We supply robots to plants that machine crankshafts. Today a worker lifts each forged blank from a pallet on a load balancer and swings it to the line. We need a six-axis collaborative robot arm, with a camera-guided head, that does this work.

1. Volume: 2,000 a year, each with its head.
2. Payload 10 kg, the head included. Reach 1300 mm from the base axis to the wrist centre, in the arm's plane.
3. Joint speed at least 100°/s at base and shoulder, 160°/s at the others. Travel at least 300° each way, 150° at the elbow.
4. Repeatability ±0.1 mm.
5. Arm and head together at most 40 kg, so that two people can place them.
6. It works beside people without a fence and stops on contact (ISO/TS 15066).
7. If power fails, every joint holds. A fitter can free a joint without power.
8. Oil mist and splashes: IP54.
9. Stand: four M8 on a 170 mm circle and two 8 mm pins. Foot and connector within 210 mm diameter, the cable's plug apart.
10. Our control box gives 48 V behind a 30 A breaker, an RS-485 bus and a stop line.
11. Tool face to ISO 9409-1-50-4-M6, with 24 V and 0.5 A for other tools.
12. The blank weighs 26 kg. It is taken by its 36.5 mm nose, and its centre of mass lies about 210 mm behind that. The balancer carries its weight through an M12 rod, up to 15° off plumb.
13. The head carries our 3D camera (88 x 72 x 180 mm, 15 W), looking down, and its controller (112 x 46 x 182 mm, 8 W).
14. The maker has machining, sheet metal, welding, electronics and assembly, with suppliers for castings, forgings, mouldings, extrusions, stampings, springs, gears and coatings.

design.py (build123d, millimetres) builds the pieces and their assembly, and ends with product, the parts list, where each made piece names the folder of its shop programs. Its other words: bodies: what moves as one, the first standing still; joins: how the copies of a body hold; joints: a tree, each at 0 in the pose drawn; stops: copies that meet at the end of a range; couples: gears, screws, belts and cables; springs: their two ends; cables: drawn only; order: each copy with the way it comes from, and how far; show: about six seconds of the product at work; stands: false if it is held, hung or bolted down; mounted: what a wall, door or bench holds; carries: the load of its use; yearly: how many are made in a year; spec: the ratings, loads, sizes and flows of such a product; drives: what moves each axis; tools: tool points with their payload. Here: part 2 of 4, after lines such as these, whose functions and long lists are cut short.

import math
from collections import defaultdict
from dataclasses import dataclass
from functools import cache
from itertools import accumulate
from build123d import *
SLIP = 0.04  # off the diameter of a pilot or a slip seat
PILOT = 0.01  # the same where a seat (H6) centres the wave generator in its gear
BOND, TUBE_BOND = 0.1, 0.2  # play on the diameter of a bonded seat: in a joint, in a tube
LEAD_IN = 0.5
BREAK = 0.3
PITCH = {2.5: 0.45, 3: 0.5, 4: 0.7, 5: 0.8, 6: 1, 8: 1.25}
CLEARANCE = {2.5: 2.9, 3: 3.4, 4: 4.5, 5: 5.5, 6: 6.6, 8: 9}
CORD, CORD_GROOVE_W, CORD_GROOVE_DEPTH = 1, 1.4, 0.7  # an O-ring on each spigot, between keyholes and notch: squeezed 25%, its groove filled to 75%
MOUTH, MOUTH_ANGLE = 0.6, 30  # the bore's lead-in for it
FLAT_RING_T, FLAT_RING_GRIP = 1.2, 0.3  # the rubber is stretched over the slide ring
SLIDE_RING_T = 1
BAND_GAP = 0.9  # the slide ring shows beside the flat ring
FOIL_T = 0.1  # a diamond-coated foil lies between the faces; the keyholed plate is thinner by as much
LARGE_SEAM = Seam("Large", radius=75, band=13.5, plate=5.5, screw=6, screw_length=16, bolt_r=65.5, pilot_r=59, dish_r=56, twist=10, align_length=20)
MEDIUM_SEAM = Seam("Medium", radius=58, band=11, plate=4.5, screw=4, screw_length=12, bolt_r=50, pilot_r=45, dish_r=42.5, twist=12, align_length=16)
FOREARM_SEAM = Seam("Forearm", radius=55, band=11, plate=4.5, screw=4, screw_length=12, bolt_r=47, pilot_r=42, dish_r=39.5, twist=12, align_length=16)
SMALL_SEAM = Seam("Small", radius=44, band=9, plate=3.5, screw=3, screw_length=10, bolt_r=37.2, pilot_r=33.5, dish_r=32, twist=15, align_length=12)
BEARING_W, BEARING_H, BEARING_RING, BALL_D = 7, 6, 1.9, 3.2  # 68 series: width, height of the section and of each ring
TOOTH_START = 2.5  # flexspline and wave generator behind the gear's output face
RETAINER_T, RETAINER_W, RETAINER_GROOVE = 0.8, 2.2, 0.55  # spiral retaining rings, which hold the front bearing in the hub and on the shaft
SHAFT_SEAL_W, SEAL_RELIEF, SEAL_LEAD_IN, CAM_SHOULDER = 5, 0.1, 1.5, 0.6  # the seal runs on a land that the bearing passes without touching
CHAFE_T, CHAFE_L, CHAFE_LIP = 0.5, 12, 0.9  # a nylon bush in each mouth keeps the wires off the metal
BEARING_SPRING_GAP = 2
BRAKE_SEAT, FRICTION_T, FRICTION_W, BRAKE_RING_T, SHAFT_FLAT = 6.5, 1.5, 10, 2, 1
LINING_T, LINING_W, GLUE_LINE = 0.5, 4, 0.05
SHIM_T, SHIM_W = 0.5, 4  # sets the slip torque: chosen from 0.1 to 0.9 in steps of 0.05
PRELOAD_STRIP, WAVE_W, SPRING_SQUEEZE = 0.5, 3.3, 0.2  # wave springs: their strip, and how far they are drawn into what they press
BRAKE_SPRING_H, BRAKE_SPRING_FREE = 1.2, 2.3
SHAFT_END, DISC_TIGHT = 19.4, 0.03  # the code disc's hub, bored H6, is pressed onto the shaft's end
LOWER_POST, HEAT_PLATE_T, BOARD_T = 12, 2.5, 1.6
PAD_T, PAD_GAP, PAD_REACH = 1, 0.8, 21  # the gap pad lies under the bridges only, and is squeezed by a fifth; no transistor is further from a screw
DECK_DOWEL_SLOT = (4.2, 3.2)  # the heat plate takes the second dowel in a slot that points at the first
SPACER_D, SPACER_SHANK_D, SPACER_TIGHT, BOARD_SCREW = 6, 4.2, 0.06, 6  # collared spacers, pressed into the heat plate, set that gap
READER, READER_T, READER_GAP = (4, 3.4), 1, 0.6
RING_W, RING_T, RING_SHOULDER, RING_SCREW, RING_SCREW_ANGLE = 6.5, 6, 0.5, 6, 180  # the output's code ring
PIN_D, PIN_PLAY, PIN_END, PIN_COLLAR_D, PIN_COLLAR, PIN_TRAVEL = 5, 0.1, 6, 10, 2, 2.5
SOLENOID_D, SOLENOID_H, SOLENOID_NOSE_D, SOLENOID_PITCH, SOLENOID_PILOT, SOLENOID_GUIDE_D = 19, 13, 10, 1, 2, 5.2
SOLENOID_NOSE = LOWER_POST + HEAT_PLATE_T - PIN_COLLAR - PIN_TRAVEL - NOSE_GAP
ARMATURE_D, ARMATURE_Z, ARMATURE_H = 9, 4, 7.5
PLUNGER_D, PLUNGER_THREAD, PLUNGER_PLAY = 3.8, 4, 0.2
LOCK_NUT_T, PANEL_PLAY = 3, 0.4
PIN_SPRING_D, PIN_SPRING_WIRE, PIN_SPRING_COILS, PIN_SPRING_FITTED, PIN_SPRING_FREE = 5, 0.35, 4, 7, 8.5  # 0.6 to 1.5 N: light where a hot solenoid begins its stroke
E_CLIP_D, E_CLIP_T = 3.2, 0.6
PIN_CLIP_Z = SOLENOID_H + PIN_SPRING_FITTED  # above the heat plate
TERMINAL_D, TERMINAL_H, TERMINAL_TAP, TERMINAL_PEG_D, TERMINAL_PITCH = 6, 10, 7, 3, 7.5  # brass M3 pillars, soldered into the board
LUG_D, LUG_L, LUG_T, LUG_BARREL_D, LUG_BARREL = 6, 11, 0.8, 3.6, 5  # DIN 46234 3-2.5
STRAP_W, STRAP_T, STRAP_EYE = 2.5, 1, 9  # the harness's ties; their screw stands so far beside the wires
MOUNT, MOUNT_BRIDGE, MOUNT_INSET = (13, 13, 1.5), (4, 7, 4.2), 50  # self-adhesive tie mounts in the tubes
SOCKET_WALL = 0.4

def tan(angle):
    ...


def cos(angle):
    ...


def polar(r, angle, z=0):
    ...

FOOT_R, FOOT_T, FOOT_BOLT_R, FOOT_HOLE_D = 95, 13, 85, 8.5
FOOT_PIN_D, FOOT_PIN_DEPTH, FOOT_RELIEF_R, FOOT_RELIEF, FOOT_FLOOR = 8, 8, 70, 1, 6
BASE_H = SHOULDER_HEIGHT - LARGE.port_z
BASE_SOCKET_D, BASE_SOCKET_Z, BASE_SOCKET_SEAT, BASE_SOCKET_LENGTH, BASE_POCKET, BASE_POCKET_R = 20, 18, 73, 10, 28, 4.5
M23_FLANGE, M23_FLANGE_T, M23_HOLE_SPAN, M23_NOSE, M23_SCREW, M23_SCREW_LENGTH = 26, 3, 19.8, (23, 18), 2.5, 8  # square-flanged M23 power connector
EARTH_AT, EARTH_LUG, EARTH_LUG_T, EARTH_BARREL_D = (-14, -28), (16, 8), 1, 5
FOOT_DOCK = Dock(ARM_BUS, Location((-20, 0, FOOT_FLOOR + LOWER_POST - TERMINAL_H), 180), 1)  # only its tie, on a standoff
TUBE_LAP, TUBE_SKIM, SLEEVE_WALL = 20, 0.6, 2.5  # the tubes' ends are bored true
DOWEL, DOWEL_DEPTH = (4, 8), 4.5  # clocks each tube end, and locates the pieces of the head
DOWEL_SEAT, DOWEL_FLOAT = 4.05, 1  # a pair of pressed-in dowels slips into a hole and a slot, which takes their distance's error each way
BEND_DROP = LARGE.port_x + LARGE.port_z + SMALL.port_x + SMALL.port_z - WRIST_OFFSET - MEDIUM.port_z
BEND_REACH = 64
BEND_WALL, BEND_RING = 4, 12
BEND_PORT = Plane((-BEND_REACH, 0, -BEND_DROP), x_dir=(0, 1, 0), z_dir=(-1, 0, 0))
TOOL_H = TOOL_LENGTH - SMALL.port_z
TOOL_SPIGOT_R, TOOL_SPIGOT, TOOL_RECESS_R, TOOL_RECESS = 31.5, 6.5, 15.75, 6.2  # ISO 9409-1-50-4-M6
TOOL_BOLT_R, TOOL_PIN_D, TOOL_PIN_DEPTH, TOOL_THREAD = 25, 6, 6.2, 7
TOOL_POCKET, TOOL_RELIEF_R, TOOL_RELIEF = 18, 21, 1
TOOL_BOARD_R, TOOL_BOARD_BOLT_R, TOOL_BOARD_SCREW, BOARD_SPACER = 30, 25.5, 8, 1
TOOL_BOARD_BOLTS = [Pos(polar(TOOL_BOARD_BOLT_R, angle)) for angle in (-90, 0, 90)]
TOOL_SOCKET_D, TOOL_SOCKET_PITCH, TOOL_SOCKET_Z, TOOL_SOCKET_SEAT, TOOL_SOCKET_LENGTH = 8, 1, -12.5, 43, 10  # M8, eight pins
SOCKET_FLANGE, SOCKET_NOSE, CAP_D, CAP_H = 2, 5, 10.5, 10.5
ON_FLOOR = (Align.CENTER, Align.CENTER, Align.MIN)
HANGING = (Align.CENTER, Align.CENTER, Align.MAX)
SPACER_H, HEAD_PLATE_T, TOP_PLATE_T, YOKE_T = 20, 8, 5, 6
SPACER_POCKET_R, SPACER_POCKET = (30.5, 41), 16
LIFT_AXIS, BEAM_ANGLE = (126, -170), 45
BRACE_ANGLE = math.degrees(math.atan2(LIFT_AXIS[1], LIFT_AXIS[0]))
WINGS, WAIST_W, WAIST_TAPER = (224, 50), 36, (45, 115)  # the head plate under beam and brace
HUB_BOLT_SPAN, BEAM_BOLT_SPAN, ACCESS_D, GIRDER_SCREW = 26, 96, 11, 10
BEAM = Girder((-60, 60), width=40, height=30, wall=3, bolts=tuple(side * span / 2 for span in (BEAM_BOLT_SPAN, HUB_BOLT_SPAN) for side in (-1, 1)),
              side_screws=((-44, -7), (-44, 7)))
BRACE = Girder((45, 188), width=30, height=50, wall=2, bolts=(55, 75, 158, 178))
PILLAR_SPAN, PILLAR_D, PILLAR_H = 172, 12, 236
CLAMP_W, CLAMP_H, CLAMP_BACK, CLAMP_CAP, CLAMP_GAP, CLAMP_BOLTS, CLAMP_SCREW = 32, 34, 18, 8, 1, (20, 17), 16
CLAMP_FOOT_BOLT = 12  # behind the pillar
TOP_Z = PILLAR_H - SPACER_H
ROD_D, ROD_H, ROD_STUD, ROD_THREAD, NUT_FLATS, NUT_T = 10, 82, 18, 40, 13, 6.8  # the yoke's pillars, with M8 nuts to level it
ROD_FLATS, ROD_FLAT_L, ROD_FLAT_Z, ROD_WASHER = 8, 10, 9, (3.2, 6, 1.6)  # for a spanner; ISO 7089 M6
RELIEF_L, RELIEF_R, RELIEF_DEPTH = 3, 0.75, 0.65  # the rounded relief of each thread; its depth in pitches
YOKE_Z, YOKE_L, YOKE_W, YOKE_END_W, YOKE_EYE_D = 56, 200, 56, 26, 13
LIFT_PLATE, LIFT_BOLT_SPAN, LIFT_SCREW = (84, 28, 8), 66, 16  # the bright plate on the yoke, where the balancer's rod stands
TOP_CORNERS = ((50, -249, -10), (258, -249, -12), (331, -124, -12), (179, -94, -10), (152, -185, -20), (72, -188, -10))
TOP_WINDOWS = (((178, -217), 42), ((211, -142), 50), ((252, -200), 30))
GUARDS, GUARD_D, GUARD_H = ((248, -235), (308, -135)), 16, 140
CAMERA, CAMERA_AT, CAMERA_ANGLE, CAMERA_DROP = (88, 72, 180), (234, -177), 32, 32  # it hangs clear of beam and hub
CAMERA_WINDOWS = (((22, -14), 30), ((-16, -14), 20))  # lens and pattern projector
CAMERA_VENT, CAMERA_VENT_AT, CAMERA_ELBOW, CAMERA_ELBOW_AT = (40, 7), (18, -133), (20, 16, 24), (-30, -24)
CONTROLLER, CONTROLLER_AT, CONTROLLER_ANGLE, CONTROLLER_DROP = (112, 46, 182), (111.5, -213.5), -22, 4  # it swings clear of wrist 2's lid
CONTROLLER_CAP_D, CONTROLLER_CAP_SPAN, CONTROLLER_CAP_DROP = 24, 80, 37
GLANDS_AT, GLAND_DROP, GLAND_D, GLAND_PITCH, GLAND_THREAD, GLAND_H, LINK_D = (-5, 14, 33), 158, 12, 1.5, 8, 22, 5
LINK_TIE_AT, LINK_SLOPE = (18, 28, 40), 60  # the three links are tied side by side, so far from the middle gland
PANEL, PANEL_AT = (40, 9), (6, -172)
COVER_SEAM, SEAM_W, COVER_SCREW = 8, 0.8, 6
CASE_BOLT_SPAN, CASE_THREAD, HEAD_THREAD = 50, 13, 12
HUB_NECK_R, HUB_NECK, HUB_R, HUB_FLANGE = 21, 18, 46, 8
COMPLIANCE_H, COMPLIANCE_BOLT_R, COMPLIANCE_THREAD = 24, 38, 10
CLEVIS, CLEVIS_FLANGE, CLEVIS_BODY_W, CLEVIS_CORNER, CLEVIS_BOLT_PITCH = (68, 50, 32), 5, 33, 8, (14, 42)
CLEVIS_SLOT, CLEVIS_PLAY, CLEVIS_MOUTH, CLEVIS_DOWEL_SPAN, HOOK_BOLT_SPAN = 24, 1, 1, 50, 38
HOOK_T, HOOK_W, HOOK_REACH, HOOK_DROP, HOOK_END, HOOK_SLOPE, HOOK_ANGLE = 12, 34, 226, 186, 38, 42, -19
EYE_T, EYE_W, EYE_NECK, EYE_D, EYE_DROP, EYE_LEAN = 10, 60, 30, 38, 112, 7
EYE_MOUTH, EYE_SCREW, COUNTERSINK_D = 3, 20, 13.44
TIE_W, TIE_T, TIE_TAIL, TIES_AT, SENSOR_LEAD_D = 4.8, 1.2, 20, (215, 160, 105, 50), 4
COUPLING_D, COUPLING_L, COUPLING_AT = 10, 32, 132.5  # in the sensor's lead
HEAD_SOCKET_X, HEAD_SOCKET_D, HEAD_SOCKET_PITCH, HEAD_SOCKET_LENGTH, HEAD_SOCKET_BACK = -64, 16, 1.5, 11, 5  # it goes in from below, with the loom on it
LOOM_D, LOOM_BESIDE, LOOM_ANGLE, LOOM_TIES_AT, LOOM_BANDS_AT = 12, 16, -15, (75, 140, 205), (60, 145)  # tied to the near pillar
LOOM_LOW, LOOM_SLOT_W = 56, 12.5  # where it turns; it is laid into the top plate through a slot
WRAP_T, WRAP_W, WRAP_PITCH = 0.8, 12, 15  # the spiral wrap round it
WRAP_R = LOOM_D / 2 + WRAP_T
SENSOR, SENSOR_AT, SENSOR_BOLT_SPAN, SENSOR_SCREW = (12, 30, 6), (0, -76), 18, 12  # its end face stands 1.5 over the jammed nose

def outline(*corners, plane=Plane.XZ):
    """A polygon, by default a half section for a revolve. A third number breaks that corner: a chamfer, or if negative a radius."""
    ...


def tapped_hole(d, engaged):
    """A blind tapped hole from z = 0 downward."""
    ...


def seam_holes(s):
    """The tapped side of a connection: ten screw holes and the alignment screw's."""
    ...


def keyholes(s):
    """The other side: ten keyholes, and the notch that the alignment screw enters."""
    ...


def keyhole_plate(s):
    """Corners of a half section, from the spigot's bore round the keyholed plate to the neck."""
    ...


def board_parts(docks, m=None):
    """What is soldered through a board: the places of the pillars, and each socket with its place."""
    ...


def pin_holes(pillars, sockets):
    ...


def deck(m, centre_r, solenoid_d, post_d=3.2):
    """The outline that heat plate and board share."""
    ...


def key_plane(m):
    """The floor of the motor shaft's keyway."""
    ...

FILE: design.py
@cache
def make_friction_washer(m):
    with BuildSketch() as bore:
        Circle(m.seat_r + 0.1)
        split(bisect_by=Plane.YZ.offset(m.seat_r + 0.1 - SHAFT_FLAT), keep=Keep.BOTTOM)
    with BuildPart() as washer:
        Cylinder(m.seat_r + FRICTION_W, FRICTION_T, align=ON_FLOOR)
        extrude(bore.sketch, FRICTION_T, mode=Mode.SUBTRACT)
    return washer.part


def make_brake_lining(m):
    return make_ring(m.seat_r + FRICTION_W - LINING_W, m.seat_r + FRICTION_W, LINING_T)


def make_brake_shim(m):
    return make_ring(m.seat_r + 0.1, m.seat_r + SHIM_W, SHIM_T)


@cache
def make_ring(bore_r, outer_r, height):
    """A plain ring: washers, bands, tubes, and the room of a coil spring."""
    with BuildPart() as ring:
        with BuildSketch():
            Circle(outer_r)
            Circle(bore_r, mode=Mode.SUBTRACT)
        extrude(amount=height)
    return ring.part


def make_pin_spring():
    return make_ring(PIN_SPRING_D / 2 - PIN_SPRING_WIRE, PIN_SPRING_D / 2, PIN_SPRING_FITTED)


@cache
def make_heat_plate(m):
    first, second = m.dowels
    with BuildPart() as plate:
        extrude(deck(m, m.window_r, SOLENOID_NOSE_D, SPACER_SHANK_D), HEAT_PLATE_T)
        with BuildSketch(Plane(second, x_dir=second - first, z_dir=Z)):
            SlotOverall(*DECK_DOWEL_SLOT)
        extrude(amount=HEAT_PLATE_T, mode=Mode.SUBTRACT)
    return plate.part


@cache
def make_thermal_pad(m):
    start, end = m.pad_span
    with BuildPart() as pad:
        with BuildSketch():
            with BuildLine():
                rim = CenterArc((0, 0), m.lead_r + 2, start, end - start)
                Polyline(rim @ 1, (0, 0), rim @ 0)
            make_face()
            add(deck(m, m.window_r, SOLENOID_D + 1, SPACER_D + 2), mode=Mode.INTERSECT)
        extrude(amount=PAD_T)
    return pad.part


@cache
def make_drive_board(m):
    with BuildPart() as board:
        extrude(deck(m, m.axle_r + 1, SOLENOID_D + 1), BOARD_T)
        extrude(pin_holes(*board_parts([m.port_dock, m.axle_dock], m)), BOARD_T, mode=Mode.SUBTRACT)
    return board.part


# ================================================================ the structure between the modules
BASE_SOCKET = Plane((-BASE_SOCKET_SEAT, 0, BASE_SOCKET_Z), x_dir=(0, 1, 0), z_dir=(-1, 0, 0))
M23_HOLES = list(GridLocations(M23_HOLE_SPAN, M23_HOLE_SPAN, 2, 2))


@cache
def make_slide_ring(s):
    with BuildPart() as ring:
        add(make_ring(s.plate_r, s.plate_r + SLIDE_RING_T, s.band - 0.4))
        with Locations((-s.plate_r, 0, 0)):  # the split
            Box(6, 1, s.band, align=ON_FLOOR, mode=Mode.SUBTRACT)
    return ring.part


@cache
def make_friction_foil(s):
    """It lies on the tapped side, and the preset screws pass through it."""
    with BuildPart() as foil:
        add(make_ring(s.mouth_r, s.plate_r, FOIL_T))
        with Locations(*s.screws):
            Hole(CLEARANCE[s.screw] / 2)
    return foil.part


def make_flat_ring(s):
    return make_ring(s.radius - FLAT_RING_T - FLAT_RING_GRIP, s.radius, s.band - BAND_GAP)


@cache
def make_o_ring(s):
    with BuildPart() as ring:
        Torus(s.pilot_r - CORD / 2, CORD / 2)
    return ring.part


@cache
def make_base_bracket():
    s = LARGE_SEAM
    with BuildPart() as base:
        revolve(outline(
            (0, FOOT_RELIEF), (FOOT_RELIEF_R, FOOT_RELIEF), (FOOT_RELIEF_R, 0), (FOOT_R, 0, LEAD_IN), (FOOT_R, FOOT_T, 1), (s.radius, FOOT_T, -0.8),
            (s.radius, BASE_H, BREAK), (s.mouth_r, BASE_H), (s.pilot_r, BASE_H - MOUTH), (s.pilot_r, FOOT_FLOOR, -2), (0, FOOT_FLOOR)))
        with PolarLocations(FOOT_BOLT_R, 4, 45):
            Hole(FOOT_HOLE_D / 2)
        with PolarLocations(FOOT_BOLT_R, 2, 90):
            Cylinder(FOOT_PIN_D / 2, FOOT_PIN_DEPTH, align=ON_FLOOR, mode=Mode.SUBTRACT)
        with Locations((0, 0, BASE_H)):
            add(seam_holes(s), mode=Mode.SUBTRACT)
        with BuildSketch(BASE_SOCKET):
            RectangleRounded(BASE_POCKET, BASE_POCKET, BASE_POCKET_R)
        extrude(amount=FOOT_R - BASE_SOCKET_SEAT, mode=Mode.SUBTRACT)
        with Locations(BASE_SOCKET.location):
            Cylinder(BASE_SOCKET_D / 2, BASE_SOCKET_SEAT - s.pilot_r + 1, align=HANGING, mode=Mode.SUBTRACT)
            with Locations(*M23_HOLES):
                add(tapped_hole(M23_SCREW, M23_SCREW_LENGTH - M23_FLANGE_T), mode=Mode.SUBTRACT)
        with Locations(EARTH_AT):
            Hole(2)
        with Locations(FOOT_DOCK.post):
            Hole(1.5)
    return base.part


@cache
def make_tube_end(e):
    s = e.seam
    sleeve_r, bore_r, end = e.seat_r - TUBE_BOND / 2, e.seat_r - SLEEVE_WALL, e.length + TUBE_LAP
    with BuildPart() as fitting:
        revolve(outline(
            *keyhole_plate(s), (s.pilot_r, s.band - 1.5), (s.plate_r, s.band - 1.5), (s.plate_r, s.band), (s.radius, s.band, BREAK),
            (s.radius, s.band + e.collar, -1.5), (e.tube_r, e.length - e.neck, -e.blend), (e.tube_r, e.length), (sleeve_r, e.length),
            (sleeve_r, end, 1), (bore_r, end, BREAK), (bore_r, e.length - e.neck / 2), (s.dish_r, s.band + e.collar)))
        add(keyholes(s), mode=Mode.SUBTRACT)
        with Locations(e.dowel(e.length + TUBE_LAP / 2).location):
            Cylinder(DOWEL[0] / 2, DOWEL[1], align=HANGING, mode=Mode.SUBTRACT)
    return fitting.part


def tube_dowels(e, length):
    return [e.dowel(z) for z in (TUBE_LAP / 2, length - TUBE_LAP / 2)]


@cache
def make_tube(e, length):
    bore_r, lap = e.tube_r - e.tube_wall, TUBE_LAP + 1
    with BuildPart() as tube:
        revolve(outline(
            (e.seat_r, 0, LEAD_IN), (e.tube_r, 0), (e.tube_r, length), (e.seat_r, length, LEAD_IN), (e.seat_r, length - lap), (bore_r, length - lap - TUBE_SKIM),
            (bore_r, lap + TUBE_SKIM), (e.seat_r, lap)))
        with Locations(*[plane.location for plane in tube_dowels(e, length)]):
            Cylinder(DOWEL[0] / 2, DOWEL[1], mode=Mode.SUBTRACT)
    return tube.part


def bend_form(wall=0):
    """A quarter turn of round sections that narrow from the elbow to the forearm; with wall, the room between its two rings."""
    with BuildPart() as form:
        for angle in range(0, 91, 15):
            r = FOREARM_SEAM.radius + (MEDIUM_SEAM.radius - FOREARM_SEAM.radius) * cos(angle) ** 2
            throat = Vector(-BEND_REACH + (BEND_REACH - MEDIUM_SEAM.radius) * cos(angle), 0, (FOREARM_SEAM.radius - BEND_DROP) * cos(angle - 90))
            outward = Vector(cos(angle), 0, -cos(angle - 90))
            with BuildSketch(Plane(throat + outward * r, x_dir=(0, 1, 0), z_dir=outward.cross(Vector(0, 1, 0)))):
                Circle(r - wall)
        loft()
        if wall:
            split(bisect_by=Plane.XY.offset(-BEND_RING), keep=Keep.BOTTOM)
            split(bisect_by=BEND_PORT.offset(-BEND_RING), keep=Keep.BOTTOM)
    return form.part


@cache
def make_elbow_bend():
    with BuildPart() as bend:
        add(bend_form())
        add(bend_form(BEND_WALL), mode=Mode.SUBTRACT)
        for s, face in ((MEDIUM_SEAM, Plane.XY), (FOREARM_SEAM, BEND_PORT)):
            with Locations(face.location):
                Cylinder(s.pilot_r, BEND_RING + 1, align=HANGING, mode=Mode.SUBTRACT)
                Cone(s.pilot_r, s.mouth_r, MOUTH, align=HANGING, mode=Mode.SUBTRACT)
                add(seam_holes(s), mode=Mode.SUBTRACT)
    return bend.part


@cache
def make_tool_bracket():
    s, spigot_r, shoulder = SMALL_SEAM, TOOL_SPIGOT_R - SLIP / 2, TOOL_SPIGOT - TOOL_H
    with BuildPart() as bracket:
        revolve(outline(
            (0, TOOL_RECESS - TOOL_H), (TOOL_RECESS_R, TOOL_RECESS - TOOL_H), (TOOL_RECESS_R, -TOOL_H, LEAD_IN), (spigot_r, -TOOL_H, LEAD_IN),
            (spigot_r, shoulder), (s.radius, shoulder, -1), (s.radius, 0, BREAK), (s.mouth_r, 0), (s.pilot_r, -MOUTH), (s.pilot_r, -TOOL_POCKET),
            (TOOL_RELIEF_R, -TOOL_POCKET), (TOOL_RELIEF_R, -TOOL_POCKET - TOOL_RELIEF), (0, -TOOL_POCKET - TOOL_RELIEF)))
        add(seam_holes(s), mode=Mode.SUBTRACT)
        with Locations(Location((0, 0, -TOOL_H), (180, 0, 0))):
            with PolarLocations(TOOL_BOLT_R, 4, 45):
                add(tapped_hole(6, TOOL_THREAD), mode=Mode.SUBTRACT)
            with Locations((-TOOL_BOLT_R, 0)):
                Cylinder(TOOL_PIN_D / 2, TOOL_PIN_DEPTH, align=HANGING, mode=Mode.SUBTRACT)
        with Locations((0, 0, -TOOL_POCKET)), Locations(*TOOL_BOARD_BOLTS):
            add(tapped_hole(3, TOOL_BOARD_SCREW - BOARD_T - BOARD_SPACER), mode=Mode.SUBTRACT)
        with Locations(Location((-TOOL_SOCKET_SEAT, 0, TOOL_SOCKET_Z), (0, -90, 0))):
            Cylinder(TOOL_SOCKET_D / 2, TOOL_SOCKET_LENGTH + 1, align=HANGING, mode=Mode.SUBTRACT)
            Cylinder(TOOL_SOCKET_D / 2 + 2, 2, align=ON_FLOOR, mode=Mode.SUBTRACT)
    return bracket.part


@cache
def make_socket_cap():
    thread_r, core_r, tap = TOOL_SOCKET_D / 2, (TOOL_SOCKET_D - TOOL_SOCKET_PITCH) / 2, SOCKET_NOSE + 2
    with BuildPart() as cap:
        revolve(outline((thread_r, 0), (CAP_D / 2, 0, BREAK), (CAP_D / 2, CAP_H, -1.5), (0, CAP_H), (0, tap + 2), (core_r, tap + 2), (core_r, tap), (thread_r, tap)))
    return cap.part


# ================================================================ camera head
BEAM_PLACE, BRACE_PLACE, HUB_TURN = Location(LIFT_AXIS, BEAM_ANGLE), Rot(0, 0, BRACE_ANGLE), Rot(0, 0, BEAM_ANGLE - HOOK_ANGLE)
PILLARS = [Pos(Vector(LIFT_AXIS) + polar(side * PILLAR_SPAN / 2, BEAM_ANGLE)) for side in (-1, 1)]
CLAMP_FEET = [pillar * Pos(0, CLAMP_FOOT_BOLT) for pillar in PILLARS]
CLAMP_SCREWS = [Location((0, 0, CLAMP_H / 2), (90, 0, 0)) * spot for spot in GridLocations(*CLAMP_BOLTS, 2, 2)]
GIRDER_BOLTS = [[place * Pos(x, 0) for x in bolts] for place, bolts in ((BEAM_PLACE, BEAM.bolts[:2]), (BRACE_PLACE, BRACE.bolts))]
TOOL_BOLTS, SPACER_DOWELS = list(PolarLocations(TOOL_BOLT_R, 4, 45)), list(PolarLocations(TOOL_BOLT_R, 2))
HUB_BOLTS, HUB_DOWELS = list(GridLocations(HUB_BOLT_SPAN, 0, 2, 1)), list(GridLocations(0, HUB_BOLT_SPAN, 1, 2))
FLANGE_BOLTS, FLANGE_DOWELS = list(PolarLocations(COMPLIANCE_BOLT_R, 6, 30)), list(PolarLocations(COMPLIANCE_BOLT_R, 2))
PLATE_DOWELS = SPACER_DOWELS + [BEAM_PLACE * spot for spot in HUB_DOWELS]
CLEVIS_BOLTS, CLEVIS_DOWELS = list(GridLocations(*CLEVIS_BOLT_PITCH, 3, 2)), list(GridLocations(CLEVIS_DOWEL_SPAN, 0, 2, 1))
LIFT_BOLTS = list(GridLocations(LIFT_BOLT_SPAN, 0, 2, 1))
LOOM_AT = PILLARS[0].position + polar(LOOM_BESIDE, LOOM_ANGLE)
LOOM_END = Location((*CAMERA_AT, TOP_Z), CAMERA_ANGLE) * Pos(CAMERA_ELBOW_AT[0] - CAMERA_ELBOW[0] / 2, CAMERA_ELBOW_AT[1], -CAMERA_DROP / 2)
LOOM_RISER = (LOOM_END * Pos(-65, -20, -42)).position
LOOM_SPAN = Vector(LOOM_RISER.X, LOOM_RISER.Y) - LOOM_AT
CASE_BOLTS = [Location(at, angle) * Pos(side * CASE_BOLT_SPAN / 2, 0) for at, angle in ((CAMERA_AT, CAMERA_ANGLE), (CONTROLLER_AT, CONTROLLER_ANGLE)) for side in (-1, 1)]
CONTROLLER_FRONT, CAMERA_FRONT = Plane.XZ.offset(CONTROLLER[1] / 2), Plane.XZ.offset(CAMERA[1] / 2)
CONTROLLER_CAPS = [CONTROLLER_FRONT.location * Pos(side * CONTROLLER_CAP_SPAN / 2, -CONTROLLER_CAP_DROP, -2) for side in (-1, 1)]
GLANDS = [CONTROLLER_FRONT.location * Pos(x, -GLAND_DROP) for x in GLANDS_AT]
LINK_TIE = GLANDS[1] * Plane(LINK_TIE_AT, x_dir=(0, 0, 1), z_dir=polar(1, LINK_SLOPE)).location
COVER_SCREWS = [CAMERA_FRONT.location * Pos(-21, -122), Location((-CAMERA[0] / 2, 20, -51), (0, -90, 0))]
EYE_PLANE = Plane((-HOOK_REACH, -HOOK_DROP, HOOK_T / 2), x_dir=(0, 0, 1), z_dir=polar(-1, EYE_LEAN))
EYE_BOLTS = [Pos(0, -8), Pos(0, -22.5)]
SENSOR_BOLTS = [Pos(SENSOR_AT) * Pos(0, side * SENSOR_BOLT_SPAN / 2) for side in (-1, 1)]


def on_shank(up):
    """A place in the middle of the hook's shank; +x is its near face, +z its end."""
    return Plane(EYE_PLANE.from_local_coords((0, -HOOK_END / 2, 0)) + polar(up, HOOK_SLOPE), x_dir=(0, 0, 1), z_dir=polar(-1, HOOK_SLOPE)).location


@cache
def dowel_hole():
    """About a face that a dowel crosses."""
    with BuildPart() as hole:
        Cylinder(DOWEL[0] / 2, 2 * DOWEL_DEPTH)
    return hole.part


def dowel_slot(pair):
    """The centres of the second dowel's slot, which points at the first."""
    first, second = (spot.position for spot in pair)
    return [second + (second - first).normalized() * side * DOWEL_FLOAT for side in (-1, 1)]


def dowel_seats(pair):
    """The hole that locates and the slot that clocks, about the face that the dowels cross."""
    with BuildPart() as seats:
        with BuildSketch():
            with Locations(pair[0]):
                Circle(DOWEL_SEAT / 2)
            SlotCenterPoint(pair[1].position, dowel_slot(pair)[1], DOWEL_SEAT)
        extrude(amount=DOWEL_DEPTH, both=True)
    return seats.part


@cache
def make_tool_spacer():
    r, collar, seats = SMALL_SEAM.radius, TOOL_SPIGOT - 0.2, dowel_seats(SPACER_DOWELS)
    with BuildPart() as spacer:  # ISO 9409-1-50-4-M6
        revolve(outline((TOOL_RECESS_R, -SPACER_H, BREAK), (r, -SPACER_H, 1), (r, collar, BREAK), (TOOL_SPIGOT_R, collar, LEAD_IN), (TOOL_SPIGOT_R, 0), (TOOL_RECESS_R, 0, BREAK)))
        with Locations((0, 0, -SPACER_H)):
            add(make_ring(*SPACER_POCKET_R, SPACER_POCKET), mode=Mode.SUBTRACT)
        with PolarLocations(TOOL_BOLT_R, 4, 45):
            Hole(CLEARANCE[6] / 2)
        with Locations((0, TOOL_BOLT_R)):
            Cylinder(TOOL_PIN_D / 2, TOOL_PIN_DEPTH, align=HANGING, mode=Mode.SUBTRACT)
        with Locations((0, 0, -SPACER_H)):
            add(seats, mode=Mode.SUBTRACT)
    return spacer.part


@cache
def make_head_plate():
    r, (half_span, half_wing) = SMALL_SEAM.radius, (size / 2 for size in WINGS)

    def flank(side):
        corners = [(BRACE_PLACE * Pos(x, side * y), radius) for x, y, radius in ((-r, r, r - 1), (WAIST_TAPER[0], r, r), (WAIST_TAPER[1], WAIST_W / 2, r))]
        corners += [(BEAM_PLACE * Pos(side * x, y), radius) for x, y, radius in ((WAIST_W / 2, half_wing, 30), (half_span, half_wing, 12), (half_span, -half_wing, 12))]
        return [(spot.position.X, spot.position.Y, -radius) for spot, radius in corners]

    with BuildPart() as plate:
        extrude(outline(*flank(-1), *reversed(flank(1)), plane=Plane.XY), HEAD_PLATE_T, dir=(0, 0, 1))
        chamfer(plate.faces().filter_by(Plane.XY).edges(), BREAK)
        with Locations(*TOOL_BOLTS, *PILLARS, *CLAMP_FEET, *[BEAM_PLACE * spot for spot in HUB_BOLTS]):
            Hole(CLEARANCE[6] / 2)
        with Locations(*sum(GIRDER_BOLTS, [])):
            Hole(3)
        with Locations(*PLATE_DOWELS):
            Hole(DOWEL[0] / 2)
    return plate.part


@cache
def make_girder(g):
    with BuildPart() as girder:
        with BuildSketch(Plane.YZ.offset(g.ends[0])):
            RectangleRounded(g.width, g.height, 1)
            Rectangle(g.width - 2 * g.wall, g.height - 2 * g.wall, mode=Mode.SUBTRACT)
        extrude(amount=g.ends[1] - g.ends[0])
        with Locations(*[(x, 0) for x in g.bolts]):
            Hole(CLEARANCE[6] / 2)
            Cylinder(ACCESS_D / 2, g.height, align=ON_FLOOR, mode=Mode.SUBTRACT)
        for hole in g.side_holes:
            with Locations(hole):
                Cylinder(2, g.wall + 1, align=HANGING, mode=Mode.SUBTRACT)
    return girder.part


@cache
def make_pillar_clamp():
    """With its cap it steadies a pillar's foot."""
    with BuildPart() as clamp:
        with Locations((0, CLAMP_GAP / 2)):
            Box(CLAMP_W, CLAMP_BACK, CLAMP_H, align=(Align.CENTER, Align.MIN, Align.MIN))
            with Locations(*CLAMP_SCREWS):
                add(tapped_hole(5, CLAMP_SCREW - CLAMP_CAP - CLAMP_GAP), mode=Mode.SUBTRACT)
        Hole(PILLAR_D / 2)
        with Locations(Location((0, CLAMP_FOOT_BOLT, 0), (180, 0, 0))):
            add(tapped_hole(6, HEAD_THREAD), mode=Mode.SUBTRACT)
    return clamp.part


@cache
def make_clamp_cap():
    with BuildPart() as cap:
        with Locations((0, -CLAMP_GAP / 2)):
            Box(CLAMP_W, CLAMP_CAP, CLAMP_H, align=(Align.CENTER, Align.MAX, Align.MIN))
        Hole(PILLAR_D / 2)
        with Locations(*CLAMP_SCREWS):
            Hole(CLEARANCE[5] / 2)
    return cap.part


@cache
def make_pillar(d, height, tapped_foot):
    with BuildPart() as pillar:
        revolve(outline((0, 0), (d / 2, 0, LEAD_IN), (d / 2, height, LEAD_IN), (0, height)))
        with Locations(Pos(0, 0, height), *[Rot(180, 0, 0)] * tapped_foot):
            add(tapped_hole(6, HEAD_THREAD), mode=Mode.SUBTRACT)
    return pillar.part


def relief(d, shoulder, side):
    """Corners of a thread's relief, from its shoulder up (side 1) or down."""
    depth = RELIEF_DEPTH * PITCH[d]
    return [(d / 2 - depth, shoulder, -RELIEF_R), (d / 2 - depth, shoulder + side * (RELIEF_L - depth), -RELIEF_R), (d / 2, shoulder + side * RELIEF_L)]


@cache
def make_yoke_pillar():
    """Steel. Tightened by its flats to 7 N m, about 6 kN, its shoulder stays shut up to 10 N m; the balancer's pull, 15 degrees off plumb, gives 1.5 to 2.4."""
    neck = ROD_H - ROD_THREAD
    stud = [(0, -ROD_STUD), (3, -ROD_STUD, 0.6), *reversed(relief(6, 0, -1))]
    with BuildPart() as rod:
        revolve(outline(*stud, (ROD_D / 2, 0, BREAK), (ROD_D / 2, neck, BREAK), *relief(8, neck, 1), (4, ROD_H, 0.8), (0, ROD_H)))
        with Locations((0, 0, ROD_FLAT_Z)), GridLocations(ROD_D, 0, 2, 1):
            Box(ROD_D - ROD_FLATS, ROD_D, ROD_FLAT_L, mode=Mode.SUBTRACT)
    return rod.part


@cache
def make_top_plate():
    with BuildPart() as plate:
        extrude(outline(*TOP_CORNERS, plane=Plane.XY), TOP_PLATE_T, dir=(0, 0, 1))
        with Locations(*PILLARS, *CASE_BOLTS, *GUARDS):
            Hole(CLEARANCE[6] / 2)
        for centre, d in (*TOP_WINDOWS, (LOOM_AT, LOOM_D + 4)):
            with Locations(centre):
                Hole(d / 2)
        with Locations(LOOM_AT):
            Box(LOOM_SLOT_W, 2 * LOOM_D, TOP_PLATE_T, align=(Align.CENTER, Align.MAX, Align.MIN), mode=Mode.SUBTRACT)
    return plate.part


@cache
def make_yoke():
    edge = ((-YOKE_L / 2, YOKE_END_W / 2, 10), (0, YOKE_W / 2, 80), (YOKE_L / 2, YOKE_END_W / 2, 10))
    with BuildPart() as yoke:
        extrude(outline(*[(side * x, -side * y, -radius) for side in (1, -1) for x, y, radius in edge], plane=Plane.XY), YOKE_T, dir=(0, 0, 1))
        Hole(YOKE_EYE_D / 2)  # for the balancer
        with Locations((HEAD_SOCKET_X, 0)):
            Hole((HEAD_SOCKET_D + PANEL_PLAY) / 2)
        with GridLocations(PILLAR_SPAN, 0, 2, 1):
            Hole(CLEARANCE[8] / 2)
        with Locations(*LIFT_BOLTS):
            Hole(2.5)
    return yoke.part


@cache
def make_lift_plate():
    with BuildPart() as plate:
        with BuildSketch():
            RectangleRounded(*LIFT_PLATE[:2], 4)
        extrude(amount=LIFT_PLATE[2])
        Hole(YOKE_EYE_D / 2)
        with Locations(*LIFT_BOLTS):
            Hole(CLEARANCE[5] / 2)
    return plate.part


@cache
def make_hook_hub():
    bottom = -HUB_NECK - HUB_FLANGE
    with BuildPart() as hub:
        revolve(outline((0, 0), (0, bottom), (HUB_R, bottom, LEAD_IN), (HUB_R, -HUB_NECK, LEAD_IN), (HUB_NECK_R, -HUB_NECK, -2), (HUB_NECK_R, 0, LEAD_IN)))
        with Locations(*HUB_BOLTS):
            add(tapped_hole(6, HEAD_THREAD), mode=Mode.SUBTRACT)
        add([dowel_seats(HUB_DOWELS), Pos(0, 0, bottom) * dowel_seats(FLANGE_DOWELS)], mode=Mode.SUBTRACT)
        with Locations(*FLANGE_BOLTS):
            Hole(CLEARANCE[4] / 2)
    return hub.part

@cache
def make_clevis():
    """The screws' heads pass through the near cheek and clamp the hook to the far one, whatever its plate and coat measure."""
    (length, width, height), far, near = CLEVIS, HOOK_T / 2, -HOOK_T / 2 - CLEVIS_PLAY
    mouth = [(CLEVIS_MOUTH, -height), (0, CLEVIS_MOUTH - height), (0, CLEVIS_SLOT - height)]
    with BuildPart() as clevis:
        Box(length, CLEVIS_BODY_W, height, align=HANGING)
        chamfer(clevis.edges().filter_by(Axis.Y).group_by(Axis.Z)[0], CLEVIS_CORNER)
        Box(length, width, CLEVIS_FLANGE, align=HANGING)
        extrude(outline(*[(far + y, z) for y, z in mouth], *[(near - y, z) for y, z in reversed(mouth)], plane=Plane.YZ), length / 2, both=True, mode=Mode.SUBTRACT)
        with Locations(Location((0, 0, CLEVIS_SLOT / 2 - height), (90, 0, 0))), GridLocations(HOOK_BOLT_SPAN, 0, 2, 1):
            Cylinder(3, width, mode=Mode.SUBTRACT)
            Cylinder(ACCESS_D / 2, width / 2, align=ON_FLOOR, mode=Mode.SUBTRACT)
        with Locations(*CLEVIS_BOLTS):
            Hole(CLEARANCE[4] / 2)
        add(dowel_seats(CLEVIS_DOWELS), mode=Mode.SUBTRACT)
    return clevis.part


@cache
def make_hook():
    """Flat: y = 0 is its top edge in the clevis, x = 0 the lifting axis."""
    heel = EYE_PLANE.from_local_coords((0, -HOOK_END, 0))
    nape, throat = (HOOK_REACH - HOOK_W) * tan(HOOK_SLOPE) - HOOK_DROP, heel.X - (heel.Y + CLEVIS_SLOT) / tan(HOOK_SLOPE)
    with BuildPart() as hook:
        extrude(outline(
            (-HOOK_W, 0, -2), (-HOOK_W, nape, -10), (-HOOK_REACH, -HOOK_DROP), (heel.X, heel.Y), (throat, -CLEVIS_SLOT, -10), (HOOK_W, -CLEVIS_SLOT, CLEVIS_CORNER), (HOOK_W, 0, -2),
            plane=Plane.XY), HOOK_T, dir=(0, 0, 1))
        with Locations((0, -CLEVIS_SLOT / 2)), GridLocations(HOOK_BOLT_SPAN, 0, 2, 1):
            Hole(CLEARANCE[6] / 2)
        with Locations(EYE_PLANE.location), Locations(*EYE_BOLTS):
            add(tapped_hole(6, EYE_SCREW - EYE_T), mode=Mode.SUBTRACT)
    return hook.part


@cache
def make_eye_plate():
    """Its flared mouth finds the 36.5 mm nose of a crankshaft blank, which tilts and jams in the land behind."""
    half, neck = EYE_W / 2, EYE_NECK / 2
    with BuildPart() as plate:
        with BuildSketch():
            add(outline((-neck, 0, -5), (-half, -EYE_DROP / 2, -60), (-half, -EYE_DROP), (half, -EYE_DROP), (half, -EYE_DROP / 2, -60), (neck, 0, -5), plane=Plane.XY))
            with Locations((0, -EYE_DROP)):
                Circle(half)
                Circle(EYE_D / 2, mode=Mode.SUBTRACT)
        extrude(amount=EYE_T)
        with Locations((0, -EYE_DROP)):
            Cone(EYE_D / 2 + EYE_MOUTH, EYE_D / 2, EYE_MOUTH, align=ON_FLOOR, mode=Mode.SUBTRACT)
        with Locations((0, 0, EYE_T)), Locations(*EYE_BOLTS):
            CounterSinkHole(CLEARANCE[6] / 2, COUNTERSINK_D / 2, counter_sink_angle=90)
        with Locations(*SENSOR_BOLTS):
            Hole(1.5)
    return plate.part


@cache
def make_compliance_unit():
    under = Pos(0, 0, -COMPLIANCE_H)
    with BuildPart() as unit:
        revolve(outline((0, 0), (0, -COMPLIANCE_H), (HUB_R, -COMPLIANCE_H, 1), (HUB_R, -9), (HUB_R - 2, -9), (HUB_R - 2, -8), (HUB_R, -8), (HUB_R, 0, 1)))
        with Locations(*[HUB_TURN * spot for spot in FLANGE_BOLTS], *[under * spot for spot in CLEVIS_BOLTS]):
            Cylinder(2, 2 * COMPLIANCE_THREAD, mode=Mode.SUBTRACT)
        with Locations(*[HUB_TURN * spot for spot in FLANGE_DOWELS], *[under * spot for spot in CLEVIS_DOWELS]):
            add(dowel_hole(), mode=Mode.SUBTRACT)
    return unit.part


def case_form(size, drop, radius, seams):
    """A case that hangs by two tapped bosses; seams: the planes on which its covers part."""
    with BuildPart() as form:
        with Locations((0, 0, -drop)):
            Box(*size, align=HANGING)
        fillet(form.edges(), radius)
        with Locations(*[plane.location for plane in seams]):
            Box(4 * size[2], 4 * size[2], SEAM_W, mode=Mode.SUBTRACT)
        with BuildSketch(Plane.XY.offset(-drop - radius)):
            RectangleRounded(size[0] - 2 * SEAM_W, size[1] - 2 * SEAM_W, radius)
        extrude(amount=2 * radius - size[2])
        with GridLocations(CASE_BOLT_SPAN, 0, 2, 1):
            Cylinder(8, drop, align=HANGING)
            Cylinder(3, CASE_THREAD, align=HANGING, mode=Mode.SUBTRACT)
    return form.part


@cache
def make_camera():
    with BuildPart() as camera:
        add(case_form(CAMERA, CAMERA_DROP, 1.5, [Plane.YZ.offset(side * (CAMERA[0] / 2 - 3)) for side in (-1, 1)]))
        with Locations((*CAMERA_ELBOW_AT, -CAMERA_DROP)):  # the loom's angled plug
            Box(*CAMERA_ELBOW, align=ON_FLOOR)
        for centre, d in CAMERA_WINDOWS:
            with Locations((*centre, -CAMERA_DROP - CAMERA[2])):
                Cylinder(d / 2, 2, align=ON_FLOOR, mode=Mode.SUBTRACT)
        with BuildSketch(CAMERA_FRONT), Locations(CAMERA_VENT_AT):
            SlotOverall(*CAMERA_VENT, rotation=90)
        extrude(amount=-4, mode=Mode.SUBTRACT)
        with Locations(*COVER_SCREWS):
            Cylinder(2, COVER_SCREW + 1, align=HANGING, mode=Mode.SUBTRACT)
    return camera.part


@cache
def make_vision_controller():
    with BuildPart() as controller:
        add(case_form(CONTROLLER, CONTROLLER_DROP, 4, [Plane.XY.offset(-CONTROLLER_DROP - down) for down in (COVER_SEAM, CONTROLLER[2] - COVER_SEAM)]))
        with Locations(*CONTROLLER_CAPS):
            Cylinder(CONTROLLER_CAP_D / 2, 2, align=ON_FLOOR, mode=Mode.SUBTRACT)
        with Locations(*GLANDS):
            Cylinder(GLAND_D / 2, GLAND_THREAD + 1, align=HANGING, mode=Mode.SUBTRACT)
        with BuildSketch(CONTROLLER_FRONT), Locations(PANEL_AT):
            Rectangle(*PANEL)
        extrude(amount=-SEAM_W, mode=Mode.SUBTRACT)
    return controller.part


@cache
def make_controller_cap():
    with BuildPart() as cap:
        revolve(outline((0, 0), (CONTROLLER_CAP_D / 2, 0, BREAK), (CONTROLLER_CAP_D / 2, 4, -1), (0, 4)))
    return cap.part


@cache
def make_gland():
    with BuildPart() as gland:
        revolve(outline((0, -GLAND_THREAD), (GLAND_D / 2, -GLAND_THREAD), (GLAND_D / 2, 5.5), (8.4, 5.5), (8.4, 16), (GLAND_D / 2, GLAND_H), (0, GLAND_H)))
        extrude(hexagon(15, 0), 3.5)
        Hole(LINK_D / 2)
    return gland.part


@cache
def make_lead_coupling():
    """Plug and socket with the nut between them."""
    r, half = COUPLING_D / 2, COUPLING_L / 2
    with BuildPart() as coupling:
        revolve(outline((0, -half), (r, -half, LEAD_IN), (r, half, LEAD_IN), (0, half)))
        with Locations((0, 0, -half / 3), (0, 0, half / 3)):
            Torus(r, SEAM_W, mode=Mode.SUBTRACT)
    return coupling.part


@cache
def make_loom_grommet():
    """Slit, so that it opens round the loom."""
    bore_r, seat_r, rim_r, under = LOOM_D / 2 + 0.5, LOOM_D / 2 + 2, LOOM_D / 2 + 3.5, -TOP_PLATE_T
    with BuildPart() as grommet:
        revolve(outline((bore_r, under - 2, -1), (rim_r, under - 2, -1), (rim_r, under), (seat_r, under), (seat_r, 0), (rim_r, 0), (rim_r, 2, -1), (bore_r, 2, -1)))
        Box(0.3, LOOM_D, 4 * TOP_PLATE_T, align=(Align.CENTER, Align.MIN, Align.CENTER), mode=Mode.SUBTRACT)
    return grommet.part


def tie_round(bundle, y):
    """A cable tie with its head at y."""
    with BuildPart() as tie:
        with BuildSketch():
            add(bundle)
            offset(amount=TIE_T)
            with Locations((0, y)):
                Rectangle(6, 5, align=(Align.CENTER, Align.MIN))
                Rectangle(TIE_T, TIE_TAIL, align=(Align.CENTER, Align.MIN))
            add(bundle, mode=Mode.SUBTRACT)
        extrude(amount=TIE_W / 2, both=True)
    return tie.part


@cache
def make_cable_tie():
    """Round the hook's shank and the lead that lies on its face."""
    x, y = HOOK_T / 2, HOOK_END * cos(HOOK_SLOPE - EYE_LEAN) / 2
    crown = [(x + SENSOR_LEAD_D + 0.2, side * SENSOR_LEAD_D / 2, -2) for side in (-1, 1)]
    return tie_round(outline((-x, -y), (x, -y), *crown, (x, y), (-x, y), plane=Plane.XY), y)


@cache
def make_loom_tie():
    with BuildSketch() as bundle:
        with Locations((0, -LOOM_BESIDE / 2)):
            SlotCenterToCenter(LOOM_BESIDE, PILLAR_D, rotation=90)
        with Locations((0, -LOOM_BESIDE)):
            Circle(WRAP_R)
    return tie_round(bundle.sketch, PILLAR_D / 2 + TIE_T / 2)


@cache
def make_loom_band():
    with BuildSketch() as bundle:
        Circle(WRAP_R)
    return tie_round(bundle.sketch, WRAP_R + TIE_T / 2)


@cache
def make_link_tie():
    with BuildSketch() as bundle:
        SlotOverall(3 * LINK_D, LINK_D, rotation=90)
    return tie_round(bundle.sketch, (3 * LINK_D + TIE_T) / 2)


@cache
def make_loom_wrap():
    """Down from under the top plate, round the loom's turn and up again. The turn begins at the origin, and goes toward +x."""
    turn_r, down, up = LOOM_SPAN.length / 2, TOP_Z - LOOM_LOW - 4, LOOM_BANDS_AT[1] - LOOM_LOW + TIE_W
    count = int(12 * (down + math.pi * turn_r + up - WRAP_W) / WRAP_PITCH)

    def on_loom(r, angle, run):
        turned = min(max(run, 0), math.pi * turn_r)
        return X * turn_r + (polar(r, angle, turned - run) - X * turn_r).rotate(Axis.Y, -math.degrees(turned / turn_r))

    corners = ((LOOM_D / 2, 0), (WRAP_R, 0), (WRAP_R, WRAP_W), (LOOM_D / 2, WRAP_W))
    edges = [Edge.make_spline([on_loom(r, 30 * k, k * WRAP_PITCH / 12 + along - down) for k in range(count)], parameters=list(range(count))) for r, along in corners]
    faces = [Face.make_surface_from_curves(edges[k - 1], edges[k]) for k in range(4)] + [Face(Wire.make_polygon([edge @ end for edge in edges])) for end in (0, 1)]
    with BuildPart() as wrap:
        add(Solid(Shell(faces)))
    return wrap.part


@cache
def make_part_sensor():
    with BuildPart() as sensor:
        Box(*SENSOR, align=ON_FLOOR)
        with GridLocations(0, SENSOR_BOLT_SPAN, 1, 2):
            Hole(CLEARANCE[3] / 2)
    return sensor.part


# ================================================================ bought: gear, motor, bearings, seals, encoders
def race(m, r):
    """The V of a crossed roller race, cut into a ring's face at radius r."""
    middle, half = m.ring_w + m.race_w / 2, m.roller - abs(r - m.race_r)
    return [(r, middle - half), (m.race_r + math.copysign(m.roller, r - m.race_r), middle), (r, middle + half)]


@cache
def make_flexspline(m):
    p, back, teeth_end, outer_r = m.pitch_r, m.gear_length, TOOTH_START + m.cam_w, m.gear_r - PILOT / 2
    with BuildPart() as hat:
        revolve(outline(
            (p - 0.8, TOOTH_START), (p, TOOTH_START), (p, teeth_end), (p - 0.3, teeth_end + 1), (p - 0.3, back - 1.2), (m.race_r + 1, back - 1.2),
            (m.race_r + 1, back - m.hat_t), (outer_r, back - m.hat_t), (outer_r, back, LEAD_IN), (m.race_r + 1, back), (m.race_r + 1, back - 0.7), (p - 0.8, back - 0.7)))
        with m.gear_holes:
            Hole(CLEARANCE[m.gear_screw] / 2)
    return hat.part


@cache
def make_outer_race(m):
    bore_r, outer_r, front, back = m.race_r + 0.3, m.gear_r - PILOT / 2, m.gear_length - m.gear_grip, m.ring_w + m.race_w
    with BuildPart() as ring:
        revolve(outline((bore_r, front), *race(m, bore_r), (bore_r, back), (outer_r, back), (outer_r, front)))
        with m.gear_holes:
            Hole(CLEARANCE[m.gear_screw] / 2)
    return ring.part


@cache
def make_inner_race(m):
    bore_r, outer_r, back = m.pitch_r + 1.5, m.race_r - 0.3, m.ring_w + m.race_w - 0.5
    with BuildPart() as ring:
        revolve(outline((bore_r, m.ring_w), (outer_r, m.ring_w), *race(m, outer_r), (outer_r, back), (bore_r, back)))
    return ring.part


@cache
def make_rollers(m):
    middle, half = m.ring_w + m.race_w / 2, m.roller - 0.02
    with BuildPart() as rollers:
        revolve(outline((m.race_r - half, middle), (m.race_r, middle - half), (m.race_r + half, middle), (m.race_r, middle + half)))
    return rollers.part


@cache
def make_circular_spline(m):
    teeth_r = m.pitch_r + 0.1
    with BuildPart() as ring:
        revolve(outline((m.gear_pilot_r, 0, BREAK), (m.ring_r, 0), (m.ring_r, m.ring_w), (teeth_r, m.ring_w), (teeth_r, TOOTH_START), (m.gear_pilot_r, TOOTH_START)))
        with m.flange_holes:
            Hole(m.gear_screw / 2)
    return ring.part


@cache
def make_wave_generator(m):
    outer_r, front, back = m.pitch_r - 0.85, TOOTH_START, TOOTH_START + m.cam_w
    balls = (0.76 * outer_r, 0.94 * outer_r)
    with BuildPart() as cam:
        revolve(outline(
            (m.seat_r, front), (balls[0], front), (balls[0], front + 1.5), (balls[1], front + 1.5), (balls[1], front), (outer_r, front),
            (outer_r, back), (balls[1], back), (balls[1], back - 1.5), (balls[0], back - 1.5), (balls[0], back), (m.seat_r, back, 0.2)))
        with Locations(Pos(0, 0, -m.gear_z) * key_plane(m).location):
            Box(m.cam_w, m.key[0] + 0.02, m.key[0] + 0.2, align=ON_FLOOR, mode=Mode.SUBTRACT)
    return cam.part


@cache
def make_key(m):
    with BuildPart() as key:
        with BuildSketch():
            SlotOverall(m.key[1] - 0.1, m.key[0])
        extrude(amount=m.key[0])
    return key.part


@cache
def make_stator(m):
    outer_r, turns = m.stator_r - BOND / 2, (m.air_r + 1, m.stator_r - 2.5)
    with BuildPart() as stator:
        revolve(outline(
            (m.air_r, 0), (turns[0], 0), (turns[0], -m.end_turn, -1.5), (turns[1], -m.end_turn, -1.5), (turns[1], 0), (outer_r, 0), (outer_r, m.stack),
            (turns[1], m.stack), (turns[1], m.stack + m.end_turn, -1.5), (turns[0], m.stack + m.end_turn, -1.5), (turns[0], m.stack), (m.air_r, m.stack)))
        with PolarLocations(m.air_r, 18):  # the mouths of its slots
            Box(1.6, 1.5, m.stack, align=ON_FLOOR, mode=Mode.SUBTRACT)
    return stator.part


@cache
def make_rotor(m):
    bore_r, outer_r, dish = m.rotor_seat_r, m.air_r - 0.5, m.stack / 3
    hub_r, yoke_r = bore_r + 2, outer_r * 0.8
    with BuildPart() as rotor:
        revolve(outline(
            (bore_r, 0, BREAK), (hub_r, 0), (hub_r, dish), (yoke_r, dish), (yoke_r, 0), (outer_r, 0), (outer_r, m.stack),
            (yoke_r, m.stack), (yoke_r, m.stack - dish), (hub_r, m.stack - dish), (hub_r, m.stack), (bore_r, m.stack)))
        with PolarLocations(outer_r, 16):  # the gaps between its magnets
            Box(3, 1, m.stack, align=ON_FLOOR, mode=Mode.SUBTRACT)
    return rotor.part


@cache
def make_bearing_inner(m):
    land_r = m.journal_r + BEARING_RING
    with BuildPart() as ring:
        revolve(outline((m.journal_r, 0, BREAK), (land_r, 0), (land_r, BEARING_W), (m.journal_r, BEARING_W, BREAK)))
        with Locations((0, 0, BEARING_W / 2)):
            Torus(m.ball_circle_r, BALL_D / 2 + 0.02, mode=Mode.SUBTRACT)
    return ring.part


@cache
def make_bearing_outer(m):
    """With both seals."""
    land_r, lip_r, back = m.bearing_r - BEARING_RING, m.journal_r + BEARING_RING + 0.1, BEARING_W
    with BuildPart() as ring:
        revolve(outline((lip_r, 0), (m.bearing_r, 0, BREAK), (m.bearing_r, back, BREAK), (lip_r, back), (lip_r, back - 1.4), (land_r, back - 1.4), (land_r, 1.4), (lip_r, 1.4)))
        with Locations((0, 0, BEARING_W / 2)):
            Torus(m.ball_circle_r, BALL_D / 2)
    return ring.part


@cache
def make_lip_seal(bore_r, outer_r, width):
    with BuildPart() as seal:
        revolve(outline((bore_r + 0.5, 0), (outer_r, 0), (outer_r, width), (outer_r - 1.2, width), (outer_r - 1.2, 1.2), (bore_r + 1.5, 1.2), (bore_r + 1.2, width - 0.8), (bore_r, width - 0.8), (bore_r, width - 1.8)))
    return seal.part


def make_shaft_seal(m):
    return make_lip_seal(m.seal_land_r, m.shaft_seal_r, SHAFT_SEAL_W)


def make_output_seal(m):
    return make_lip_seal(m.seam.pilot_r, m.seal_r, m.seal_w)


@cache
def make_wave_spring(bore_r, height, waves, strip):
    def wave(r):
        return Edge.make_spline([polar(r, 45 * k / waves, (height - strip) * cos(22.5 * k - 90) ** 2) for k in range(8 * waves)], periodic=True)

    with BuildPart() as spring:
        extrude(Face.make_surface_from_curves(wave(bore_r), wave(bore_r + WAVE_W)), strip, dir=(0, 0, 1))
    return spring.part


def make_preload_spring(m):
    return make_wave_spring(m.bearing_r - 0.2 - WAVE_W, BEARING_SPRING_GAP + SPRING_SQUEEZE, m.waves, PRELOAD_STRIP)


def make_brake_spring(m):
    return make_wave_spring(m.seat_r + 0.2, BRAKE_SPRING_H + SPRING_SQUEEZE, m.waves, m.brake_strip)


@cache
def make_encoder_ring(m):
    with BuildPart() as ring:
        revolve(outline((m.ring_bore_r, 0, 0.2), (m.axle_r + RING_W, 0), (m.axle_r + RING_W, RING_T), (m.ring_bore_r, RING_T)))
        with BuildSketch(Plane.YZ), Locations((0, RING_T / 2)):
            Circle(1.5)
        extrude(amount=m.axle_r + RING_W, mode=Mode.SUBTRACT)
    return ring.part


@cache
def make_circlip(m):
    with BuildPart() as clip:
        add(make_ring(m.seat_r - m.clip_groove, m.seat_r - m.clip_groove + m.clip_w, m.clip_t))
        with Locations((m.seat_r, 0)):
            Box(8, 2, m.clip_t, align=ON_FLOOR, mode=Mode.SUBTRACT)
    return clip.part


@cache
def make_retainer(bore_r):
    with BuildPart() as ring:
        add(make_ring(bore_r, bore_r + RETAINER_W, RETAINER_T))
        with Locations((bore_r, 0)):
            Box(4 * RETAINER_W, 3, RETAINER_T, align=ON_FLOOR, mode=Mode.SUBTRACT)
    return ring.part


def make_bore_retainer(m):
    return make_retainer(m.bearing_r + RETAINER_GROOVE - RETAINER_W)


def make_shaft_retainer(m):
    return make_retainer(m.journal_r - RETAINER_GROOVE)


@cache
def make_chafe_bush(m):
    bore_r, outer_r, lip_r = m.axle_bore_r - CHAFE_T, m.axle_bore_r - BOND / 2, m.axle_bore_r + CHAFE_LIP
    with BuildPart() as bush:
        revolve(outline((bore_r, -CHAFE_L, -0.2), (outer_r, -CHAFE_L, 0.2), (outer_r, 0), (lip_r, 0), (lip_r, CHAFE_LIP), (bore_r, CHAFE_LIP, -1.2)))
    return bush.part


@cache
def make_e_clip():
    with BuildPart() as clip:
        add(make_ring(E_CLIP_D / 2, 3.5, E_CLIP_T))
        with Locations((2, 0)):
            Box(4, 2.7, E_CLIP_T, align=ON_FLOOR, mode=Mode.SUBTRACT)
    return clip.part


def armature(play=0, travel=0):
    """Half section of the solenoid's coned armature, or of the room that it moves in."""
    r, tip, top = ARMATURE_D / 2 + play, ARMATURE_Z - travel - play, ARMATURE_Z + ARMATURE_H + play
    return outline((0, tip), (r - 2, tip), (r, tip + 3.5), (r, top), (0, top))


@cache
def make_solenoid():
    with BuildPart() as solenoid:
        Cylinder(SOLENOID_D / 2, SOLENOID_H, align=ON_FLOOR)
        Cylinder((SOLENOID_NOSE_D - SLIP) / 2, SOLENOID_PILOT, align=HANGING)
        with Locations((0, 0, -SOLENOID_NOSE)):
            Cylinder(SOLENOID_NOSE_D / 2, SOLENOID_NOSE - SOLENOID_PILOT, align=ON_FLOOR)
            Cylinder(SOLENOID_GUIDE_D / 2, PIN_END, align=ON_FLOOR, mode=Mode.SUBTRACT)
        Hole(PLUNGER_D / 2 + PLUNGER_PLAY)
        revolve(armature(PLUNGER_PLAY, PIN_TRAVEL), mode=Mode.SUBTRACT)
    return solenoid.part


@cache
def make_plunger():
    """The solenoid's moving rod. A finger on its tail frees the joint without power."""
    r, shoulder, groove, head = PLUNGER_D / 2, PIN_END - SOLENOID_NOSE, PIN_CLIP_Z - 0.05, PIN_CLIP_Z + E_CLIP_T
    with BuildPart() as plunger:
        revolve(outline((0, shoulder), (r, shoulder), (r, groove), (E_CLIP_D / 2, groove), (E_CLIP_D / 2, head), (r, head), (r, head + 1.4, BREAK), (0, head + 1.4)))
        revolve(armature())
        revolve(Pos(0, 0, shoulder) * shank(3, PLUNGER_THREAD))
    return plunger.part


@cache
def make_encoder_disc(m):
    top, bore_r, hub_r, disc_r = m.shaft_end - m.brake_clip_z - m.clip_t, m.seat_r - (SLIP + DISC_TIGHT) / 2, m.journal_r + 1, m.journal_r + 6.5
    with BuildPart() as disc:
        revolve(outline((bore_r, 0, BREAK), (hub_r, 0), (hub_r, top - 1), (disc_r, top - 1), (disc_r, top), (bore_r, top)))
        with BuildSketch():  # the shaft's flat clocks it
            Circle(hub_r)
            split(bisect_by=Plane.YZ.offset(m.seat_r + SLIP - SHAFT_FLAT))
        extrude(amount=top)
    return disc.part


@cache
def make_lead_sleeve(m):
    with BuildPart() as sleeve:
        with BuildSketch():
            SlotOverall(*m.lead_slot)
            SlotOverall(*[size - 1.2 for size in m.lead_slot], mode=Mode.SUBTRACT)
        extrude(amount=m.board_top - m.carrier_z)
    return sleeve.part


@cache
def make_reader():
    with BuildPart() as chip:
        Box(*READER, READER_T, align=ON_FLOOR)
    return chip.part


# ================================================================ bought: plugs and fasteners
def plug_outline(p, play=0):
    """One corner is cut off: it fits one way round."""
    x, y = (size / 2 - SOCKET_WALL + play for size in p.header[:2])
    return outline((-x, -y), (x, -y), (x, y, p.pitch / 4), (-x, y), plane=Plane.XY.offset(1))


@cache
def make_socket(p):
    with BuildPart() as socket:
        Box(*p.header, align=ON_FLOOR)
        extrude(plug_outline(p, 0.02), p.header[2], mode=Mode.SUBTRACT)
    return socket.part


@cache
def make_plug(p):
    depth, width, height = p.header
    with BuildPart() as plug:
        extrude(plug_outline(p), height - 1)
        with Locations((0, 0, height)):
            Box(depth, width, p.mated - height, align=ON_FLOOR)
        if p.latch:
            root, tip = depth / 2, depth / 2 + p.latch
            extrude(outline((root, height), (root + 1, height), (root + 1, height - 4), (root + 2, height - 4), (tip, p.mated), (tip - 1, p.mated), (root, height + 2)), p.pitch / 2, both=True)
    return plug.part


@cache
def make_terminal():
    peg_r, end = (TERMINAL_PEG_D - BOND) / 2, 0.2 - BOARD_T
    with BuildPart() as pillar:
        revolve(outline((0, end), (peg_r, end, BREAK), (peg_r, 0), (TERMINAL_D / 2, 0), (TERMINAL_D / 2, TERMINAL_H), (0, TERMINAL_H)))
        with Locations((0, 0, TERMINAL_H)):
            Hole(1.5, TERMINAL_TAP)
    return pillar.part


@cache
def make_lug():
    with BuildPart() as lug:
        with BuildSketch():
            Circle(LUG_D / 2)
            Rectangle(LUG_L, LUG_D / 2, align=(Align.MAX, Align.CENTER))
            Circle(1.6, mode=Mode.SUBTRACT)
        extrude(amount=LUG_T)
        with BuildSketch(Plane.YZ.offset(-LUG_L)), Locations((0, LUG_BARREL_D / 2)):
            RegularPolygon(LUG_BARREL_D / 2, 6, major_radius=False)  # as crimped
        extrude(amount=LUG_BARREL)
    return lug.part


@cache
def make_bus_tie(bus):
    """A cable tie whose head has an eye for a screw."""
    with BuildPart() as tie:
        with BuildSketch():
            Circle(LUG_D / 2)
            Rectangle(STRAP_EYE, STRAP_W, align=(Align.MIN, Align.CENTER))
            Circle(1.6, mode=Mode.SUBTRACT)
        extrude(amount=STRAP_T)
        with Locations(Location((STRAP_EYE, 0, bus.level - TERMINAL_H), (90, 0, 0))):
            Cylinder(bus.bunch_r + STRAP_T, STRAP_W)
            Cylinder(bus.bunch_r, STRAP_W, mode=Mode.SUBTRACT)
    return tie.part


@cache
def make_tie_mount(e):
    """Its foam tape takes the curve of the tube. z runs along the tube, +y to its middle."""
    bore_r = e.tube_r - e.tube_wall
    with BuildPart() as mount:
        for width, length, height in (MOUNT, MOUNT_BRIDGE):
            Box(width, height, length, align=(Align.CENTER, Align.MIN, Align.CENTER))
        with Locations((0, MOUNT[2])):
            Box(MOUNT[0], STRAP_T + 0.2, STRAP_W + 0.5, align=(Align.CENTER, Align.MIN, Align.CENTER), mode=Mode.SUBTRACT)
        with Locations((0, bore_r)):
            Cylinder(bore_r, MOUNT[1], mode=Mode.INTERSECT)
    return mount.part
